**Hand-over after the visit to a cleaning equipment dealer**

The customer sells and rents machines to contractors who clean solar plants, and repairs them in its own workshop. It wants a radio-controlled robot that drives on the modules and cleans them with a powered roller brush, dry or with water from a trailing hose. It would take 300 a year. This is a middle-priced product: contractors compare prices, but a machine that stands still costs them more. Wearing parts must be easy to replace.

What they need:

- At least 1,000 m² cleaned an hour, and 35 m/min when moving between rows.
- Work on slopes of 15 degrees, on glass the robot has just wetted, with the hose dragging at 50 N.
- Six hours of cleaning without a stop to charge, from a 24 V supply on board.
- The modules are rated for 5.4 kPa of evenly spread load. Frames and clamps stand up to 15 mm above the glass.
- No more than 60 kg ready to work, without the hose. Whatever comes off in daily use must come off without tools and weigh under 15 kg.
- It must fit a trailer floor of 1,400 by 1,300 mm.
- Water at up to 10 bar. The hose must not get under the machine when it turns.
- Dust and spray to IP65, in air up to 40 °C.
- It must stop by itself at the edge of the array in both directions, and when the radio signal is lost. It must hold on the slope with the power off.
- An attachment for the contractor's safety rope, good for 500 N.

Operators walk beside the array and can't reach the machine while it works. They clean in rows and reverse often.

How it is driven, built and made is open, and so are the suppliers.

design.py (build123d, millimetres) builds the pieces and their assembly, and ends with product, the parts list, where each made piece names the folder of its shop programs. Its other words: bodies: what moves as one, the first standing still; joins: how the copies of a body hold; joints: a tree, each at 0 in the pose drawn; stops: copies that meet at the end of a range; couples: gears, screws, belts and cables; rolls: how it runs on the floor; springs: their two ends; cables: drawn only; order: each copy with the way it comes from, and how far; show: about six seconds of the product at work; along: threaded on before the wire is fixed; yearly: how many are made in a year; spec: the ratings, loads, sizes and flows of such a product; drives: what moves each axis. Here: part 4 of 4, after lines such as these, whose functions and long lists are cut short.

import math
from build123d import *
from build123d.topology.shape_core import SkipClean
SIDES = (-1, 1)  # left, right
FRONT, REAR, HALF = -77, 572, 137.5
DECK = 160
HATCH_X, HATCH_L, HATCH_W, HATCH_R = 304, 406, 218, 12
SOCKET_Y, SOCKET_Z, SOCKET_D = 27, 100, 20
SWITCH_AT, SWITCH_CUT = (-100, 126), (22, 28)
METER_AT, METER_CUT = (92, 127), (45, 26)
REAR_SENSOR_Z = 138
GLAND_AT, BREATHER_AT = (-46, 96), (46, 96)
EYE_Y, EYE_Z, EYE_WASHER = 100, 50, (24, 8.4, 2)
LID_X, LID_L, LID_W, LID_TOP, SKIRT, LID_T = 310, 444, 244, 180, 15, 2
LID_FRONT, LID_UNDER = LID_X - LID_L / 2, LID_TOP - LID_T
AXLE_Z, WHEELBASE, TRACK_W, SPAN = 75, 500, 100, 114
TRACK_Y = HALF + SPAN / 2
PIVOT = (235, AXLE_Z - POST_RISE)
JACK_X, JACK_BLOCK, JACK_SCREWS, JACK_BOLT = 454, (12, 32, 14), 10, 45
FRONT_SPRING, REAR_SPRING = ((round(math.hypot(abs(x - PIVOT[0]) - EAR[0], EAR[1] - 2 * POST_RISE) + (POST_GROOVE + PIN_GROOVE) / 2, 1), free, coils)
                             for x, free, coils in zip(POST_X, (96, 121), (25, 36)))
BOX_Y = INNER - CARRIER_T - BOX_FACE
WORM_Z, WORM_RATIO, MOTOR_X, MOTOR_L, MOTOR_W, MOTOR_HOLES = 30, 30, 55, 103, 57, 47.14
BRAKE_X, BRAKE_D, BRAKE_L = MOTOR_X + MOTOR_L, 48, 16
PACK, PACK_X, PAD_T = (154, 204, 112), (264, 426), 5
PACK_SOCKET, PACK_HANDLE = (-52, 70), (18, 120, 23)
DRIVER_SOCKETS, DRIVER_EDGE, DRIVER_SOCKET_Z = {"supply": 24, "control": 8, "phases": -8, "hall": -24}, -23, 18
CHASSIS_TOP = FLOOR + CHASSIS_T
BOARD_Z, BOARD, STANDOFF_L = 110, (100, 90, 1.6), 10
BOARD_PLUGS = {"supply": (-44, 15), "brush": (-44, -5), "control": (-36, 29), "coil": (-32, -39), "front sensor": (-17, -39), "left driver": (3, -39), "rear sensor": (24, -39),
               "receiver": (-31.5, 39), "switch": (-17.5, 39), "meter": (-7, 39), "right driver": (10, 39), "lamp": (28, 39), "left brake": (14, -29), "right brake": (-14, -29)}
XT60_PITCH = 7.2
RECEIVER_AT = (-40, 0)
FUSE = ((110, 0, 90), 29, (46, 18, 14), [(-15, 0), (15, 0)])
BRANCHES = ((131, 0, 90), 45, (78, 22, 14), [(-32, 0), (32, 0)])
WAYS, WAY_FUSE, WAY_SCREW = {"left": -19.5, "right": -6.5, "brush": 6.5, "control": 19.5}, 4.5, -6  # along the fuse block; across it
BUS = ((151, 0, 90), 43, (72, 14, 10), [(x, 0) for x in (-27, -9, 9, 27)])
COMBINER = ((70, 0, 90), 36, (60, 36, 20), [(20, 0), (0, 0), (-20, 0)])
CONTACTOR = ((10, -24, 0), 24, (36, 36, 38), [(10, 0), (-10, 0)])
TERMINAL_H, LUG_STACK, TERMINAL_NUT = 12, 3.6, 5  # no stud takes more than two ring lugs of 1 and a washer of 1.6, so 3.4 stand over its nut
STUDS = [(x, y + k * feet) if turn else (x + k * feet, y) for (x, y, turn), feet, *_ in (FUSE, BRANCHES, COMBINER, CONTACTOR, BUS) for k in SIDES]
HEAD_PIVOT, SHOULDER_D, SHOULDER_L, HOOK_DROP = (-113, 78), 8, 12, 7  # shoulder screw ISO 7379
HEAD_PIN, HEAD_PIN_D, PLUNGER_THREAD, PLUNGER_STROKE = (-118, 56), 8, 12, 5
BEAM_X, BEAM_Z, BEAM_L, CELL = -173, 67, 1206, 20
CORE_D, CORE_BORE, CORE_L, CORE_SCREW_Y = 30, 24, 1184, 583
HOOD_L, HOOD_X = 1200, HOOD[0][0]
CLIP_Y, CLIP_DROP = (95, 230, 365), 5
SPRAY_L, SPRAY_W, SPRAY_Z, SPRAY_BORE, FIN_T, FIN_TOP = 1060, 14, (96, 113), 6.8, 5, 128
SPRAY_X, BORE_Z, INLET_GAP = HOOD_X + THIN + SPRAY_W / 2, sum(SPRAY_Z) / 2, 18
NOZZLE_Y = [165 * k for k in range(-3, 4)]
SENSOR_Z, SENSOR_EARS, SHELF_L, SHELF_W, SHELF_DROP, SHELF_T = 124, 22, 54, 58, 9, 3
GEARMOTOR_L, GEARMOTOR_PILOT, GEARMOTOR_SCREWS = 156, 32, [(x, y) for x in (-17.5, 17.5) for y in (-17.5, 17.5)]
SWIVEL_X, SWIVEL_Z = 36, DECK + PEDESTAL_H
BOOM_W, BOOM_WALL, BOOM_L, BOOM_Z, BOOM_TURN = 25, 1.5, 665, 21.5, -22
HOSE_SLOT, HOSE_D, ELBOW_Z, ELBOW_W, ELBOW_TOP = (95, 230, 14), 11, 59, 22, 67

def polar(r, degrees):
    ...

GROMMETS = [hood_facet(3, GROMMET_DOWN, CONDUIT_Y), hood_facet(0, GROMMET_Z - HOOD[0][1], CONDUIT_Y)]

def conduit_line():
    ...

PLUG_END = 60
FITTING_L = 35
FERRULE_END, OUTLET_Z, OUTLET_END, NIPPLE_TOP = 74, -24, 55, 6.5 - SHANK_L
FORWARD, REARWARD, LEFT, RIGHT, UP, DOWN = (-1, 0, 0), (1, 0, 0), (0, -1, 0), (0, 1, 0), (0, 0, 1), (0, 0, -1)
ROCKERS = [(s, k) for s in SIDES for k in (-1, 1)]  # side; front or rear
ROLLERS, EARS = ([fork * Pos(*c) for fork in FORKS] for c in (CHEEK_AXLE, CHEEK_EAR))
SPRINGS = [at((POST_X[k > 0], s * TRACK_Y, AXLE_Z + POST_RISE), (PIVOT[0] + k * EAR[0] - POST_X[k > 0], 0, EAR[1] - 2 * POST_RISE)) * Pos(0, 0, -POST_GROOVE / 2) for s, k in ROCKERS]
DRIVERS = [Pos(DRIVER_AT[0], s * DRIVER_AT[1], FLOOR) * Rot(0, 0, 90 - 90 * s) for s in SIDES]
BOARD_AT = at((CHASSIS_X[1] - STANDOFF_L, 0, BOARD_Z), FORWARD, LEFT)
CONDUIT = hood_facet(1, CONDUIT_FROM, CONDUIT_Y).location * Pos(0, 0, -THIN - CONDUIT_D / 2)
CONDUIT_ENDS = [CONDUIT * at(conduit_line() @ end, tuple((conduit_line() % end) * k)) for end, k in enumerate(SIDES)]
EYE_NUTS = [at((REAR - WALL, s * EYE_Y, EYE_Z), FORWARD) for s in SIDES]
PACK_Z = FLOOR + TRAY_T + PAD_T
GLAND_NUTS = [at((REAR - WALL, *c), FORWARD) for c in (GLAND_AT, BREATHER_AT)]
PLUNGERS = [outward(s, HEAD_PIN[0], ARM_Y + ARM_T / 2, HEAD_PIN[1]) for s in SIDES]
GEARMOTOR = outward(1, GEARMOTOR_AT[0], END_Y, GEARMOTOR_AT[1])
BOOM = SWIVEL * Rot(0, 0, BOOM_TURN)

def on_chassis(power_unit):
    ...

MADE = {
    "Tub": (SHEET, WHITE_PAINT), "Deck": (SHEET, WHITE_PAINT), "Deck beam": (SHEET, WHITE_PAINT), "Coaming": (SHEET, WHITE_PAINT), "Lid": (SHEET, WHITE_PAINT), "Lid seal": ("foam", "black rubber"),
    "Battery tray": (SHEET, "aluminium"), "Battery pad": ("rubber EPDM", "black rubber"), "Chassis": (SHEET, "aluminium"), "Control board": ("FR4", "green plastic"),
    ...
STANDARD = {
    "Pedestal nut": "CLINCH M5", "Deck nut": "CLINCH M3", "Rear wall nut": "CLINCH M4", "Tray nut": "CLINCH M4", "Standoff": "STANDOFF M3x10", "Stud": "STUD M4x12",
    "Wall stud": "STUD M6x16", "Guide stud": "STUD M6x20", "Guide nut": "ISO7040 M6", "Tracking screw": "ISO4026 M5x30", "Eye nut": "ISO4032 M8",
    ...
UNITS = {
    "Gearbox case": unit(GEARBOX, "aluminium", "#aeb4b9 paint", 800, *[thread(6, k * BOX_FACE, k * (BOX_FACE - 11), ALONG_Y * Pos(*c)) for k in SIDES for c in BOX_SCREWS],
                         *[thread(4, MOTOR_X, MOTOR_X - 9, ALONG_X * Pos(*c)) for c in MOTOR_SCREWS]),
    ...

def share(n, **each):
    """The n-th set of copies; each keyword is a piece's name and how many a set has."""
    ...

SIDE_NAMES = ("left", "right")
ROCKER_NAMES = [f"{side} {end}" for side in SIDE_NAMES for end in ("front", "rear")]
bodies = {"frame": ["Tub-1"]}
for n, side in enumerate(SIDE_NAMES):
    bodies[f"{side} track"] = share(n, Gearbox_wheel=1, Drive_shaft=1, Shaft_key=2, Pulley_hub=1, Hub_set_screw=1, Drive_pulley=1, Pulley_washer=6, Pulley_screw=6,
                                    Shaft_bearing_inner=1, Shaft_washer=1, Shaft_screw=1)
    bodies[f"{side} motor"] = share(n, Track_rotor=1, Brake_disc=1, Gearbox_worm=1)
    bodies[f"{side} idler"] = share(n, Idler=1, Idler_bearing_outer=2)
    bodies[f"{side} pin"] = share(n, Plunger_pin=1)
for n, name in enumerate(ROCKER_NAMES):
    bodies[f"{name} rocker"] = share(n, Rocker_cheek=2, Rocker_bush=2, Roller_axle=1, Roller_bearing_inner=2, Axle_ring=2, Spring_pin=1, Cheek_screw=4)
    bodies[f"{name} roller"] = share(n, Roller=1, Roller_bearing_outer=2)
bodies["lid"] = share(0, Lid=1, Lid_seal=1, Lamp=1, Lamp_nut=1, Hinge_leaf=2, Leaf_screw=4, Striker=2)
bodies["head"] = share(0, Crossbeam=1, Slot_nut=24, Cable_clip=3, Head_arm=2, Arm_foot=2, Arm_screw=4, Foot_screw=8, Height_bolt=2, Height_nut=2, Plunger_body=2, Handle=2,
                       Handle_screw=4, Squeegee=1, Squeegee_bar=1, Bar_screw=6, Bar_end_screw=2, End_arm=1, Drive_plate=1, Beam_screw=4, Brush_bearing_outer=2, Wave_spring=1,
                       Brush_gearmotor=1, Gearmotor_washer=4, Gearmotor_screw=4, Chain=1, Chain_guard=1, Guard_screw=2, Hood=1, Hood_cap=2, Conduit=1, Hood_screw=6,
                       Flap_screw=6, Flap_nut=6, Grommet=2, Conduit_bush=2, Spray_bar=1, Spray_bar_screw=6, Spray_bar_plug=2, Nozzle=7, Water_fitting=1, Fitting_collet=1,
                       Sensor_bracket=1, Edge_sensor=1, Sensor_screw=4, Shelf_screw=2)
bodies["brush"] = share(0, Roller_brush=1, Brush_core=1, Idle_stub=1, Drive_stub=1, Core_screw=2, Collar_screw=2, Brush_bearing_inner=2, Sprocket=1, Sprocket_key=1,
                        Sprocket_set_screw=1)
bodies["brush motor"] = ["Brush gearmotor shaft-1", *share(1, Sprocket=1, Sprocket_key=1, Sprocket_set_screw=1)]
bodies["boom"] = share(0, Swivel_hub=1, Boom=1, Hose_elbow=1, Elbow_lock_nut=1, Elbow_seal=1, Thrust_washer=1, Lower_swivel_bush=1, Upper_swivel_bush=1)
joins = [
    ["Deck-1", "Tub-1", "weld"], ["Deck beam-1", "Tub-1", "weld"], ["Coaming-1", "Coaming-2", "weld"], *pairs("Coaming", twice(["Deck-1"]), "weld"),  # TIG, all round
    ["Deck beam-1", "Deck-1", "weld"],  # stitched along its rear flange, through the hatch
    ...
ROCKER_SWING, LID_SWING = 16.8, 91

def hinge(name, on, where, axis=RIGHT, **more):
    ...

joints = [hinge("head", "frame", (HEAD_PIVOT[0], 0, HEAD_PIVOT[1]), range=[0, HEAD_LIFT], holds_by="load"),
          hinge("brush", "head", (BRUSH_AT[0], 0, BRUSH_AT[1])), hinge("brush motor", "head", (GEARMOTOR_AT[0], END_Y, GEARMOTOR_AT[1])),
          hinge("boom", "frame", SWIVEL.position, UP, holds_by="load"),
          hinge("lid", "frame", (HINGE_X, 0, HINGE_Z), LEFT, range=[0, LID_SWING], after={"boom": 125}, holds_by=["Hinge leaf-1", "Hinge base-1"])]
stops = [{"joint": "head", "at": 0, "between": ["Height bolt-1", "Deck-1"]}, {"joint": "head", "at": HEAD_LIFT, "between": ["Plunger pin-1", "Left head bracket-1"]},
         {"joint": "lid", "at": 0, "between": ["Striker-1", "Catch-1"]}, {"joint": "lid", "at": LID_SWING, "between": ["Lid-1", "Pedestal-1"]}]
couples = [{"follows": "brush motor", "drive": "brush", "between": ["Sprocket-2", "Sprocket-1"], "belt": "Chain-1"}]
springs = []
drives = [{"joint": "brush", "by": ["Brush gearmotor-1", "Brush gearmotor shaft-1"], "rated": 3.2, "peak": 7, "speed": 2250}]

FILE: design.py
for n, (s, side) in enumerate(zip(SIDES, SIDE_NAMES), 1):
    joints += [hinge(f"{side} track", "frame", (0, s * TRACK_Y, AXLE_Z), LEFT), hinge(f"{side} motor", "frame", (MOTOR_X, s * BOX_Y, AXLE_Z + WORM_Z), REARWARD),
               hinge(f"{side} idler", "frame", (WHEELBASE, s * TRACK_Y, AXLE_Z), LEFT),
               {"name": f"{side} pin", "type": "slide", "on": "head", "moves": f"{side} pin", "at": list(PLUNGERS[n - 1].position), "axis": [0, s, 0],
                "range": [0, PLUNGER_STROKE], "holds_by": [f"Plunger pin-{n}", f"Plunger body-{n}"]}]
    couples += [{"follows": f"{side} motor", "drive": f"{side} track", "ratio": WORM_RATIO, "between": [f"Gearbox worm-{n}", f"Gearbox wheel-{n}"], "unit": True},
                {"follows": f"{side} idler", "drive": f"{side} track", "between": [f"Idler-{n}", f"Drive pulley-{n}"], "belt": f"Track belt-{n}"}]
    drives.append({"joint": f"{side} track", "by": [f"Track motor-{n}", f"Track rotor-{n}"], "rated": 11, "peak": 20, "speed": 600, "brake": True})
for n, ((s, k), name, spring) in enumerate(zip(ROCKERS, ROCKER_NAMES, SPRINGS), 1):
    side = 1 + (s > 0)
    joints += [hinge(f"{name} rocker", "frame", (PIVOT[0], s * TRACK_Y, PIVOT[1]), (0, -k, 0), range=[0, ROCKER_SWING]),
               hinge(f"{name} roller", f"{name} rocker", ROLLERS[n - 1].position, LEFT)]
    stops += [{"joint": f"{name} rocker", "at": 0, "between": [f"Roller-{n}", f"Track belt-{side}"]},
              {"joint": f"{name} rocker", "at": ROCKER_SWING, "between": [f"Rocker cheek-{2 * n - (s * k < 0)}", f"Rocker stop-{side}"]}]
    piece, length = ("Front spring", FRONT_SPRING[0]) if k < 0 else ("Rear spring", REAR_SPRING[0])
    springs.append({"copy": f"{piece}-{side}", "from": ["frame", list(spring.position)], "to": [f"{name} rocker", list((spring * Pos(0, 0, length)).position)]})
    couples.append({"follows": f"{name} roller", "drive": f"{SIDE_NAMES[s > 0]} track", "between": [f"Roller-{n}", f"Drive pulley-{side}"], "belt": f"Track belt-{side}"})


def cable(d, finish, *stations):
    """Stations are points, or (point, direction); a body's name puts those that follow on that body."""
    body, way = "frame", []
    for station in stations:
        if isinstance(station, str):
            body = station
        else:
            point, heading = station if len(station) == 2 else (station, None)
            way.append((body, Vector(point), heading))
    around = zip(way[:1] + way[:-1], way, way[1:] + way[-1:])
    return {"d": d, "finish": finish, "through": [[on, list(p), list(Vector(heading or (b - p).normalized() + (p - a).normalized() if a != p != b else heading or b - a).normalized())]
                                                  for (_, a, _), (on, p, heading), (_, b, _) in around]}


def plug(name, way=FORWARD, pin=0, rise=0):
    x, y = BOARD_PLUGS[name]
    return tuple((BOARD_AT * Pos(x + pin, y + rise, BOARD[2])).position), way


def stud(power_unit, k, way=UP):
    _, _, body, terminals = power_unit
    return tuple((on_chassis(power_unit) * Pos(*terminals[k], body[2] + TERMINAL_H - 2)).position), way


def branch(name):
    return tuple((on_chassis(BRANCHES) * Pos(WAYS[name], WAY_SCREW, BRANCHES[2][2] + 3)).position), UP


def terminal(s, name, way=UP, pin=0):
    return tuple((DRIVERS[s > 0] * Pos(DRIVER_SOCKETS[name] + pin, DRIVER_EDGE, DRIVER_SOCKET_Z)).position), way


def in_conduit(part):
    """A station at that part of the conduit's length, heading for its front end."""
    line = conduit_line().moved(CONDUIT)
    return tuple(line @ part), tuple(-(line % part))


def on_boom(r, z, y=0):
    return tuple((BOOM * Pos(r, y, z)).position)


# Rails
#   24 V pack bus, 40 A fuse, 6 mm2: both packs, each behind its own protection board and fuse and an ideal diode of the combiner, so that
#     neither can feed the other. It feeds the contactor and the control rail's fuse.
#   24 V switched bus, 28 A, 58 A for seconds, 6 mm2: from the contactor to three 20 A branch fuses, each half the main fuse's rating.
#     Two of them feed the brushless drivers on 2.5 mm2 (10 A, 20 A peak).
#   24 V brush rail, 8 A, 17.5 A peak: from the third on 2.5 mm2 to the board's XT60, and through MOSFET Q1, which a comparator cuts off at
#     19 A, the two-pin socket and 1.5 mm2 to the brush motor. A fault here blows that fuse alone, and the robot can still drive.
#   24 V control rail, 0.7 A, its own 3 A fuse and 1 mm2 lead: through the main switch to converter, lamp and meter.
#   24 V run rail, 0.5 A: from the control rail through the receiver's stop relay to the contactor's coil (Q2) and both brake coils (5 W each,
#     MOSFET Q6). The transmitter's latching stop button or a lost signal opens that relay, which drops the contactor and sets the brakes
#     whatever the controller does; so do the main switch and a dead pack. The controller reads run rail and brush rail back, and a watchdog
#     resets it, which also drops all coils, if it stops polling the front sensor for 0.3 s.
#   5 V, 0.5 A: the board's converter; controller, receiver, buzzer and, behind a resettable fuse, both edge sensors (the front one through the four-pin socket).
#   Return: the busbar's four studs take the left driver with the combiner's ground, one pack each, and the right driver with the board,
#     whose one 2.5 mm2 lead returns brush and control rails.
# Each track motor has a phase cable and a Hall cable to its driver and a brake cable to the board; each driver takes speed, direction and
# brake from the board and returns its tacho. The studs are wired on the bench; every lead that leaves the chassis ends in a keyed plug
# under the hatch. The small plugs are left undrawn
RED, DARK, GREY = "red plastic", "black rubber", "grey plastic"
PACK_PLUG_Z, DUCT_Y, CLIP_LINE = PACK_Z + PACK[2] + 6, 117, BEAM_Z - CELL - CLIP_DROP
PLUG_TIP, SOCKET_BACK = FRONT - PLUG_END, FRONT + 16
SENSOR_SIDE = (20, -SHELF_DROP - SHELF_T - 8)
cables = []
for n, x in enumerate(PACK_X):
    for k, (finish, tail) in enumerate(((RED, [(128, 56 - 6 * n, 138), (84, 28 - 20 * n, 96), stud(COMBINER, n, DOWN)]),
                                        (DARK, [(118, 62 - 6 * n, 140), (104, 26 - 14 * n, 100), (126, 12 - 24 * n, 68), stud(BUS, 2 - n, (1, 0, -0.5))]))):
        run = [(342, 86 + 10 * k, 154), *[((u, DUCT_Y - 5 + 8 * k, 150), FORWARD) for u in (305, 190)], (148, 92 + 8 * k, 147)] if n else [(165, 62 + 10 * k, 152)]
        cables.append(cable(5, finish, ((x + PACK_SOCKET[0] - 9, PACK_SOCKET[1] + 10 * k - 5, PACK_PLUG_Z), FORWARD), *run, *tail))
cables += [
    cable(5, RED, stud(COMBINER, 2, REARWARD), stud(FUSE, 0, REARWARD)),
    cable(2, DARK, ((COMBINER[0][0] + COMBINER[2][1] / 2, -26, CHASSIS_TOP + 16), REARWARD), (110, -26, 51), (131, -24, 58), stud(BUS, 0, (1, 0, -0.4))),
    cable(5, RED, stud(FUSE, 1), (92, 4, 84), (48, -16, 104), stud(CONTACTOR, 0, DOWN)),
    cable(5, RED, stud(CONTACTOR, 1), ((20, -42, 98), REARWARD), (76, -42, 72), stud(BRANCHES, 0, (1, 0.2, -0.1))),
    cable(5, RED, stud(FUSE, 1, (1, 0.8, 0)), stud(BRANCHES, 1, (1, 0.8, 0))),
    cable(3.5, RED, branch("brush"), (126, 22, 84), (120, 36, 110), ((140, 44, 121), REARWARD), plug("supply", REARWARD, rise=-XT60_PITCH / 2)),
    cable(3.5, DARK, stud(BUS, 3, (-0.5, 0, 1)), (126, 32, 84), (113, 41, 113), ((138, 44, 129), REARWARD), plug("supply", REARWARD, rise=XT60_PITCH / 2)),
    cable(2.5, RED, branch("control"), (135, 19, 90), (136, 26, 126), plug("control", REARWARD)),
    cable(3, GREY, plug("coil"), (140, 32, 72), (96, -4, 69), (56, -34, 62), ((CONTACTOR[0][0] + CONTACTOR[2][0] / 2, -36, 58), FORWARD)),
    cable(4, GREY, plug("receiver"), (138, 34, 144), (70, 48, 80), (-12, 47, 56), (-32, 42, 42), ((RECEIVER_AT[0], 24, CHASSIS_TOP + 8), LEFT)),
    cable(6, DARK, plug("brush"), (120, 48, 100), (10, 26, 110), ((SOCKET_BACK, SOCKET_Y, SOCKET_Z), FORWARD)),
    cable(4, GREY, plug("front sensor"), (138, 6, 80), (62, -34, 108), (-24, -30, 104), ((SOCKET_BACK, -SOCKET_Y, SOCKET_Z), FORWARD)),
    *[cable(2, RED, plug("switch", pin=k), (148, 8, 149 - k), (142, -40, 146 - k), (152, -88, 146 - k), (184, -DUCT_Y + 2, 143 - k), (230, -DUCT_Y, 138 - k), (500, -DUCT_Y, 134 - k),
            ((REAR - 20, SWITCH_AT[0], SWITCH_AT[1] - 5 * k), REARWARD)) for k in (-1.25, 1.25)],
    *[cable(2, finish, plug("meter", pin=k), (148, 18, 143 - k), (144, 55, 139 - k), (156, 94, 139 - k), (186, DUCT_Y - 2, 139 - k), (240, DUCT_Y, 138 - k), (500, DUCT_Y, 134 - k),
            ((REAR - 18, METER_AT[0], METER_AT[1] - 4 * k), REARWARD)) for k, finish in ((-1.25, RED), (1.25, DARK))],
    cable(4, GREY, plug("rear sensor"), (144, -32, 84), (140, -48, 120), (148, -74, 139), (168, -104, 138), ((210, -DUCT_Y, 128), REARWARD), (490, -DUCT_Y, 124), (528, -80, 104),
          ((REAR - 12, *GLAND_AT), REARWARD), ((REAR + 22, *GLAND_AT), REARWARD), ((REAR + 38, -42, 110), (0.3, 0.5, 1)), ((REAR + 40, -SENSOR_SIDE[0], REAR_SENSOR_Z + SENSOR_SIDE[1]), RIGHT)),
    # The lamp's cable and the aerial's lead lie in loops that pay out as the lid opens
    cable(3, GREY, plug("lamp"), (138, -22, 136), (110, 4, 110), ((76, 10, 106), FORWARD), ((62, 6, 118), UP), ((80, 2, 130), REARWARD), (116, 0, 148),
          "lid", ((142, 0, 168), (1, 0, 0.3)), *[((x, 0, LID_UNDER - 2), REARWARD) for x in (200, 268)], (286, 0, 166), ((299, 0, 156), REARWARD), ((LID_X, 0, LID_TOP - 12), UP)),
    cable(2, DARK, ((RECEIVER_AT[0], 0, CHASSIS_TOP + 14), UP), (-25, -4, 110), (50, -10, 114), ((116, -12, 110), REARWARD), ((126, -12, 119), UP), ((94, -10, 128), FORWARD),
          ((84, -8, 137), UP), (116, -5, 150), "lid", ((142, -5, 168), (1, 0, 0.3)), *[((x, -5, LID_UNDER - 2), REARWARD) for x in (200, 268)], (286, -5, 166),
          ((299, -5, 156), REARWARD), ((LID_X, -3, LID_TOP - 12), UP)),
    # On the head: the motor's cable is clipped under the crossbeam, the sensor's runs in the conduit
    cable(6, DARK, ((PLUG_TIP, SOCKET_Y, SOCKET_Z), FORWARD), (-154, 36, 86), (-152, 46, 48), "head", *[((BEAM_X, y, CLIP_LINE), RIGHT) for y in CLIP_Y],
          (-152, 390, 45), (-124, 404, 66), (tuple((GEARMOTOR * Pos(0, -14, -GEARMOTOR_L - 13)).position), RIGHT)),
    cable(4, DARK, ((PLUG_TIP, -SOCKET_Y, SOCKET_Z), FORWARD), (-160, -44, 98), "head", (-184, -44, 116), (tuple(GROMMETS[0].origin), FORWARD), *map(in_conduit, (1, 0.8, 0.65, 0)),
          (tuple(GROMMETS[1].origin), (-1, 0, -0.3)), (-374, -44, 115), (-380, -36, 105), ((HOOD_X - 22, -SENSOR_SIDE[0], SENSOR_Z + SENSOR_SIDE[1]), RIGHT)),
    # Water: the supply hose on the boom, and the link tube, which is plugged in for wet work only
    cable(HOSE_D, "#ff6a10 rubber", "boom", on_boom(FERRULE_END - 4, ELBOW_Z), on_boom(FERRULE_END + 6, ELBOW_Z), on_boom(150, ELBOW_Z - 13), on_boom(205, BOOM_Z + 8), on_boom(265, BOOM_Z - 2),
          on_boom(450, BOOM_Z - 4), on_boom(BOOM_L, BOOM_Z - 4), on_boom(BOOM_L + 110, -45), on_boom(BOOM_L + 230, -150), on_boom(BOOM_L + 380, 14 - SWIVEL_Z), on_boom(BOOM_L + 480, 6 - SWIVEL_Z)),
    cable(8, DARK, ((SWIVEL_X - OUTLET_END + 14, 0, SWIVEL_Z + OUTLET_Z), FORWARD), ((SWIVEL_X - OUTLET_END - 10, 0, SWIVEL_Z + OUTLET_Z), FORWARD), (-150, 0, 209), "head", ((-290, 0, 206), FORWARD),
          ((SPRAY_X, 0, SPRAY_Z[1] + FITTING_L + 4), DOWN), ((SPRAY_X, 0, SPRAY_Z[1] + 18), DOWN)),
]
for s, side in zip(SIDES, SIDE_NAMES):
    motor_side, motor_z, out = s * (BOX_Y - MOTOR_W / 2), AXLE_Z + WORM_Z, (0, s, 0)
    x = {name: terminal(s, name)[0][0] for name in DRIVER_SOCKETS}
    cables += [
        cable(3.5, RED, branch(side), ((137 + x["supply"]) / 2 - 4, 34 * s, 68), terminal(s, "supply", DOWN, -3)),
        cable(3.5, DARK, stud(BUS, 3 * (s > 0), (0, s, 1)), ((151 + x["supply"]) / 2, 48 * s, 64), terminal(s, "supply", DOWN, 3)),
        cable(4, GREY, plug(f"{side} driver"), *([(144, 0, 138), (134, 40, 96)] if s > 0 else [(144, -14, 76), (128, -46, 72)]), terminal(s, "control", DOWN)),
        cable(6, DARK, terminal(s, "phases"), (x["phases"] - 2, s * 46, 84), ((126, motor_side, motor_z + 6), out)),
        cable(4, GREY, terminal(s, "hall"), (x["hall"] - 3, s * 52, 80), ((136, motor_side, motor_z - 8), out)),
        cable(3, GREY, plug(f"{side} brake"), (147, s * 24, 82), (148, s * 52, 88), ((BRAKE_X + 10, s * (BOX_Y - BRAKE_D / 2), motor_z), out)),
    ]


def put(copies, way=None, travel=30, **more):
    return {"put": [copies] if isinstance(copies, str) else copies, **({"from": list(way), "travel": travel} if way else {}), **more}


def group(name, *steps):
    return {"group": name, "steps": list(steps)}


def rings(name, k):
    return [f"{name} bearing inner-{k}", f"{name} bearing outer-{k}"]


def back(way):
    return tuple(-v for v in way)


def by_hatch(copy, place, travel):
    """From inside the body, along the place's Z: the way in leads down through the hatch."""
    way = Plane(place).z_dir * travel
    return put(copy, path=[list(way), list(Vector(HATCH_X, 0, AXLE_Z + 20) - place.position - way), [0, 0, DECK]])


def post_steps(n, out):
    return [put(share(n, Post=4, Rocker_stop=1, Axle_guide=1), out), put(share(n, Guide_nut=3), out)]


def drive_steps(n, out):
    """Gearmotor through the hatch, then shaft, hub and pulley from outside."""
    k, inside = n + 1, back(out)
    return [group(f"gearmotor {k}", put(share(n, Gearbox_case=1, Gearbox_wheel=1, Gearbox_worm=1)), put(share(n, Track_motor=1, Track_rotor=1, Track_brake=1, Brake_disc=1), REARWARD),
                  put(share(n, Motor_screw=4), REARWARD), put(f"Seal carrier-{k}", out), put(f"Shaft seal-{k}", out), put(f"Carrier ring-{k}", out)),
            put(f"@gearmotor {k}", path=[[0, 70 * inside[1], 0], [190, 0, 0], [0, 0, 160]]), put(share(n, Gearbox_screw=4), out),
            group(f"shaft {k}", put(f"Drive shaft-{k}"), put(share(n, Shaft_key=2), REARWARD)), put(f"@shaft {k}", out, 80),
            put(f"Pulley hub-{k}", out, 60), put(f"Hub set screw-{k}", FORWARD), put(f"Drive pulley-{k}", out, 120),
            put(share(n, Pulley_washer=6), out), put(share(n, Pulley_screw=6), out)]


def track_steps(n, out):
    """Bogie and idler on the wall, then the belt. The side plate is piloted on the shaft's bearing before its screws go in."""
    k, inside, front, rear = n + 1, back(out), 2 * n, 2 * n + 1
    steps, bogie = [], [put(f"Pivot pin-{k}")]
    for r, way in ((front, RIGHT), (rear, LEFT)):
        steps += [group(f"roller {r}", put(f"Roller-{r + 1}"), put(rings("Roller", 2 * r + 1), back(way)), put(f"Roller axle-{r + 1}", way, 90),
                        put(rings("Roller", 2 * r + 2), way), put(f"Axle ring-{2 * r + 1}", back(way)), put(f"Axle ring-{2 * r + 2}", way)),
                  group(f"outer cheek {r}", put(f"Rocker cheek-{2 * r + 1}"), put(f"Rocker bush-{2 * r + 1}", way)),
                  group(f"inner cheek {r}", put(f"Rocker cheek-{2 * r + 2}"), put(f"Rocker bush-{2 * r + 2}", back(way)))]
        bogie += [put(f"@inner cheek {r}", way), put([f"@roller {r}"], back(way)), put(f"Spring pin-{r + 1}", back(way)), put([f"Cheek screw-{4 * r + j}" for j in (2, 4)], way)]
    for r, way in ((front, LEFT), (rear, RIGHT)):
        bogie += [put(f"@outer cheek {r}", way), put([f"Cheek screw-{4 * r + j}" for j in (1, 3)], way)]
    return steps + [
        group(f"bogie {k}", *bogie), put(f"@bogie {k}", out, 110),
        group(f"axle {k}", put(f"Idler axle-{k}"), put(f"Tracking screw-{k}", REARWARD, 35)),
        group(f"idler {k}", put(f"Idler-{k}"), put(rings("Idler", 2 * n + 1), inside, 50), put(f"Idler spacer-{k}", out, 70), put(rings("Idler", 2 * n + 2), out, 50),
              put(f"@axle {k}", inside, 110), put(f"Idler sleeve-{k}", out, 45)),
        put(f"@idler {k}", out, 60),
        put(share(n, Track_belt=1, Track_tread=1), in_place="wound"),  # an endless belt, slid on from the side with the idler fully forward
        put(share(n, Front_spring=1, Rear_spring=1), out, 70), put(rings("Shaft", k), out),
        group(f"jack {k}", put(f"Jack block-{k}"), put(f"Jack nut-{k}", FORWARD, 10), put(f"Jack bolt-{k}", FORWARD, JACK_BOLT + 1)),
        group(f"plate {k}", put(f"Side plate-{k}"), put(share(n + 1, Handle=2), out), put(share(n + 1, Handle_screw=4), out, 55),
              put(f"@jack {k}", out), put(share(n, Jack_screw=2), inside)),
        put(f"@plate {k}", out), put(share(n, Plate_screw=5), out), put(share(n, Keeper_washer=2, Shaft_washer=1), out),
        put(share(n, Keeper_screw=2, Shaft_screw=1), out), put(f"Slider-{k}", out), put(f"Axle screw-{k}", out, 35)]


OUT = list(enumerate((LEFT, RIGHT)))
order = [
    group("deck", put("Deck-1"), put(share(0, Deck_nut=8), DOWN, 10), put(share(0, Rear_wall_nut=2), FORWARD, 10), put(share(0, Bracket_nut=6), REARWARD, 10)),
    group("deck beam", put("Deck beam-1"), put(share(0, Pedestal_nut=4), DOWN, 10)),
    put("Tub-1"), *[put(share(n, Wall_stud=6, Guide_stud=3), back(out)) for n, out in OUT],
    put("@deck beam", UP), put("@deck", UP, 140), put("Coaming-1", UP), put("Coaming-2", UP),
    put(["Left head bracket-1", "Right head bracket-1"], FORWARD), put(share(0, Bracket_screw=6), FORWARD),
    *[step for n, out in OUT for step in (put(f"Pivot screw-{n + 1}", out), put(f"Pivot nut-{n + 1}", back(out), 12))],
    put(["Socket-1", "Sensor socket-1"], FORWARD), put(share(0, Socket_nut=2), REARWARD), put(share(0, Dust_cap=2), FORWARD),
    put(["Main switch-1", "Meter-1", "Gland-1", "Breather-1"], REARWARD), *[by_hatch(f"Gland nut-{k}", place, 30) for k, place in enumerate(GLAND_NUTS, 1)],
    put(share(0, Rope_eye=2), REARWARD), *[by_hatch(f"{name}-{k}", place, 30) for k, place in enumerate(EYE_NUTS, 1) for name in ("Eye washer", "Eye nut")],
    *[group(f"sensor {n + 1}", put(f"Sensor bracket-{n + 1}"), put(f"Edge sensor-{n + 1}", DOWN), put(share(n, Sensor_screw=4), UP)) for n in range(2)],
    put("@sensor 2", REARWARD), put(share(1, Shelf_screw=2), REARWARD),
    *[step for stage in (post_steps, drive_steps, track_steps) for n, out in OUT for step in stage(n, out)],

    *[put(f"Motor driver-{n + 1}", path=[[0, -70 * out[1], 0], [100, 0, 0], [0, 0, 160]]) for n, out in OUT], put(share(0, Driver_screw=8), DOWN),
    group("electrics", put("Chassis-1"), put(share(2, Tray_nut=4), UP, 15), put(share(0, Stud=len(STUDS)), DOWN), put(share(0, Standoff=4), REARWARD),
          put("Control board-1", FORWARD), put(share(0, Board_screw=4), FORWARD),
          put(["Pack combiner-1", "Fuse holder-1", "Branch fuses-1", "Contactor-1", "Bus block-1", "Receiver-1"], UP), put(share(0, Stud_nut=len(STUDS)), UP)),
    put("@electrics", path=[[200, 0, 0], [0, 0, 160]]), put(share(2, Tray_screw=4), DOWN),
    *[step for n in (1, 0) for step in (
        group(f"tray {n + 1}", put(f"Battery tray-{n + 1}"), put(share(n, Tray_nut=4), UP), put(f"Battery pad-{n + 1}", UP, 40)),
        put(f"@tray {n + 1}", path=[[-20 * n, 0, 20], [0, 0, 140]]), put(share(n, Tray_screw=4), DOWN))],
    put(share(0, Battery=2), UP, 160), put(share(0, Battery_strap=2), in_place="threaded"), put(share(0, Battery_plug=2), UP),
    put(share(0, Catch=2), UP), put(share(0, Catch_screw=4), UP),
    group("lid", put("Lid-1"), put("Lamp-1", UP), put("Lamp nut-1", DOWN), *[put(share(n, Hinge_base=1, Hinge_leaf=1), FORWARD) for n in range(2)],
          put(share(0, Leaf_screw=4), REARWARD), put("Lid seal-1", DOWN), put(share(0, Striker=2), DOWN)),
    put("@lid", UP), put(share(0, Hinge_screw=4), UP),

    group("boom", put("Swivel hub-1"), put("Boom-1", (*polar(1, BOOM_TURN), 0)), put("Upper swivel bush-1", DOWN, 45), put("Lower swivel bush-1", DOWN)),
    group("swivel", put("Pedestal-1"), put("Spindle-1", UP), put("Spindle washer-1", DOWN), put("Spindle nut-1", DOWN), put("Outlet elbow-1", DOWN),
          put("Swivel seal-1", UP), put("@boom", UP, 60), put("Thrust washer-1", UP), put("Swivel clip-1", FORWARD),
          put(share(0, Elbow_lock_nut=1, Elbow_seal=1), UP), put("Hose elbow-1", UP)),
    put("@swivel", UP), put(share(0, Pedestal_screw=4), UP),

    *[group(f"arm {n + 1}", put(f"Head arm-{n + 1}"), put(f"Arm foot-{n + 1}", FORWARD), put(share(n, Arm_screw=2), FORWARD),
            put(f"Height nut-{n + 1}", REARWARD), put(f"Height bolt-{n + 1}", REARWARD)) for n in range(2)],
    group("brush", put("Roller brush-1"), put("Brush core-1", LEFT, CORE_L), put("Idle stub-1", LEFT), put("Drive stub-1", RIGHT),
          put(["Core screw-1", "Collar screw-2"], DOWN), put(["Core screw-2", "Collar screw-1"], UP),
          put(rings("Brush", 1), LEFT), put(rings("Brush", 2), RIGHT)),
    group("spray bar", put("Spray bar-1"), put("Spray bar plug-1", LEFT), put("Spray bar plug-2", RIGHT), put(share(0, Nozzle=7), DOWN)),
    group("hood", put("Hood-1"), put("Conduit-1", DOWN, 60), put("Hood cap-1", LEFT), put("Hood cap-2", RIGHT),
          *[step for n, out in OUT for step in (put(share(n, Flap_screw=3), out), put(share(n, Flap_nut=3), back(out)))],
          *[put(f"Conduit bush-{k}", path=[list(Plane(place).z_dir * 5), [0, 0, -80]]) for k, place in enumerate(CONDUIT_ENDS, 1)],
          *[put(f"Grommet-{k}", plane.z_dir) for k, plane in enumerate(GROMMETS, 1)],
          put("@spray bar", DOWN, 50), put(share(0, Spray_bar_screw=6), FORWARD), put(["Water fitting-1", "Fitting collet-1"], UP),
          put("@sensor 1", FORWARD), put(share(0, Shelf_screw=2), FORWARD)),
    group("head", put("Crossbeam-1"), *[put(f"Slot nut-{k}", RIGHT, BEAM_L) for k in (9, 10, *range(1, 9), *range(11, 25))],
          *[put(f"Cable clip-{k}", RIGHT, BEAM_L) for k in (1, 2, 3)],
          put("@arm 1", REARWARD), put("@arm 2", REARWARD), put(share(0, Foot_screw=8), REARWARD), put(share(0, Handle=2), REARWARD), put(share(0, Handle_screw=4), REARWARD, 55),
          put("Squeegee-1", FORWARD, 50), put("Squeegee bar-1", FORWARD), put(share(0, Bar_screw=6), FORWARD),
          put("End arm-1", LEFT), put(share(0, Beam_screw=2, Bar_end_screw=1), LEFT), put("Wave spring-1", RIGHT),
          put("@brush", RIGHT), put("Drive plate-1", RIGHT), put(share(1, Beam_screw=2, Bar_end_screw=1), RIGHT),
          put(["Brush gearmotor-1", "Brush gearmotor shaft-1"], LEFT), put(share(0, Gearmotor_washer=4), RIGHT), put(share(0, Gearmotor_screw=4), RIGHT),
          put(share(0, Sprocket_key=2), REARWARD, 10), put(share(0, Sprocket=2), RIGHT), put(share(0, Sprocket_set_screw=2), UP),
          put("Chain-1", in_place="wound"),  # laid round both sprockets and closed by its link
          put("Chain guard-1", RIGHT), put(share(0, Guard_screw=2), RIGHT, 35), put("@hood", UP, 90), put(share(0, Hood_screw=6), UP)),
    put("@head", path=[[0, 0, HOOK_DROP], [-80, 0, 0]]), *[put(share(n, Plunger_body=1, Plunger_pin=1), path=[[0, 24 * out[1], 0], [0, 0, 100]]) for n, out in OUT],
    put(share(0, Plug=1, Plug_latch=1, Plug_nut=1), FORWARD, 15), put(share(0, Sensor_plug=1, Sensor_plug_latch=1, Sensor_plug_nut=1), FORWARD, 15),
]

HOSE_DRAG, ROPE_PULL = 50, 500  # the rope holds the robot's whole weight
product = {
    "name": "Tracked solar module cleaning robot",
    "yearly": 300,
    "pieces": {**{name: {"folder": name.lower().replace(" ", "_"), "material": material, "finish": finish} for name, (material, finish) in MADE.items()},
               **{name: {"bought": size, "finish": "stainless steel"} for name, size in STANDARD.items()}, **UNITS},
    "bodies": bodies, "joins": joins, "joints": joints, "stops": stops, "couples": couples, "springs": springs, "drives": drives, "cables": cables, "order": order,
    "rolls": {"along": list(FORWARD), "wheels": [["left track", "Drive pulley-1"], ["right track", "Drive pulley-2"]]},
    "show": [{"move": {"brush": 720}, "seconds": 1, "steady": True},
             {"move": {"roll": 450, "brush": 2160, "boom": 30}, "seconds": 2, "steady": True},
             {"move": {"roll": 560, "brush": 2700, "head": 9, "left front rocker": 12, "right front rocker": 12}, "seconds": 0.8, "steady": True},
             {"move": {"roll": 670, "brush": 3240, "head": 0, "left front rocker": 0, "right front rocker": 0, "left rear rocker": 12, "right rear rocker": 12}, "seconds": 0.8, "steady": True},
             {"move": {"roll": 200, "brush": 4680, "boom": -70, "left rear rocker": 0, "right rear rocker": 0}, "seconds": 2, "steady": True}],
    "spec": {"grams": 51000, "volts": 24, "watts": 550, "ip": 65, "run_hours": 6,
             "loads": [{"on": "Boom-1", "newtons": HOSE_DRAG, "way": list(DOWN), "at": list(on_boom(BOOM_L - 5, BOOM_Z))}, {"in": "Spray bar-1", "bar": 10},
                       {"on": "Rope eye-1", "newtons": ROPE_PULL, "way": list(REARWARD), "at": [REAR + 32, -EYE_Y, EYE_Z]}],
             "flows": [{"of": "water", "bar": 6, "in": list(on_boom(FERRULE_END - 3, ELBOW_Z)), "out": [SWIVEL_X - OUTLET_END + 3, 0, SWIVEL_Z + OUTLET_Z], "bore": 4.5},
                       {"of": "water", "bar": 6, "in": [SPRAY_X, 0, SPRAY_Z[1] + FITTING_L - 3], "out": [SPRAY_X, NOZZLE_Y[0], SPRAY_Z[0] - 5], "bore": 2.5}]},
}
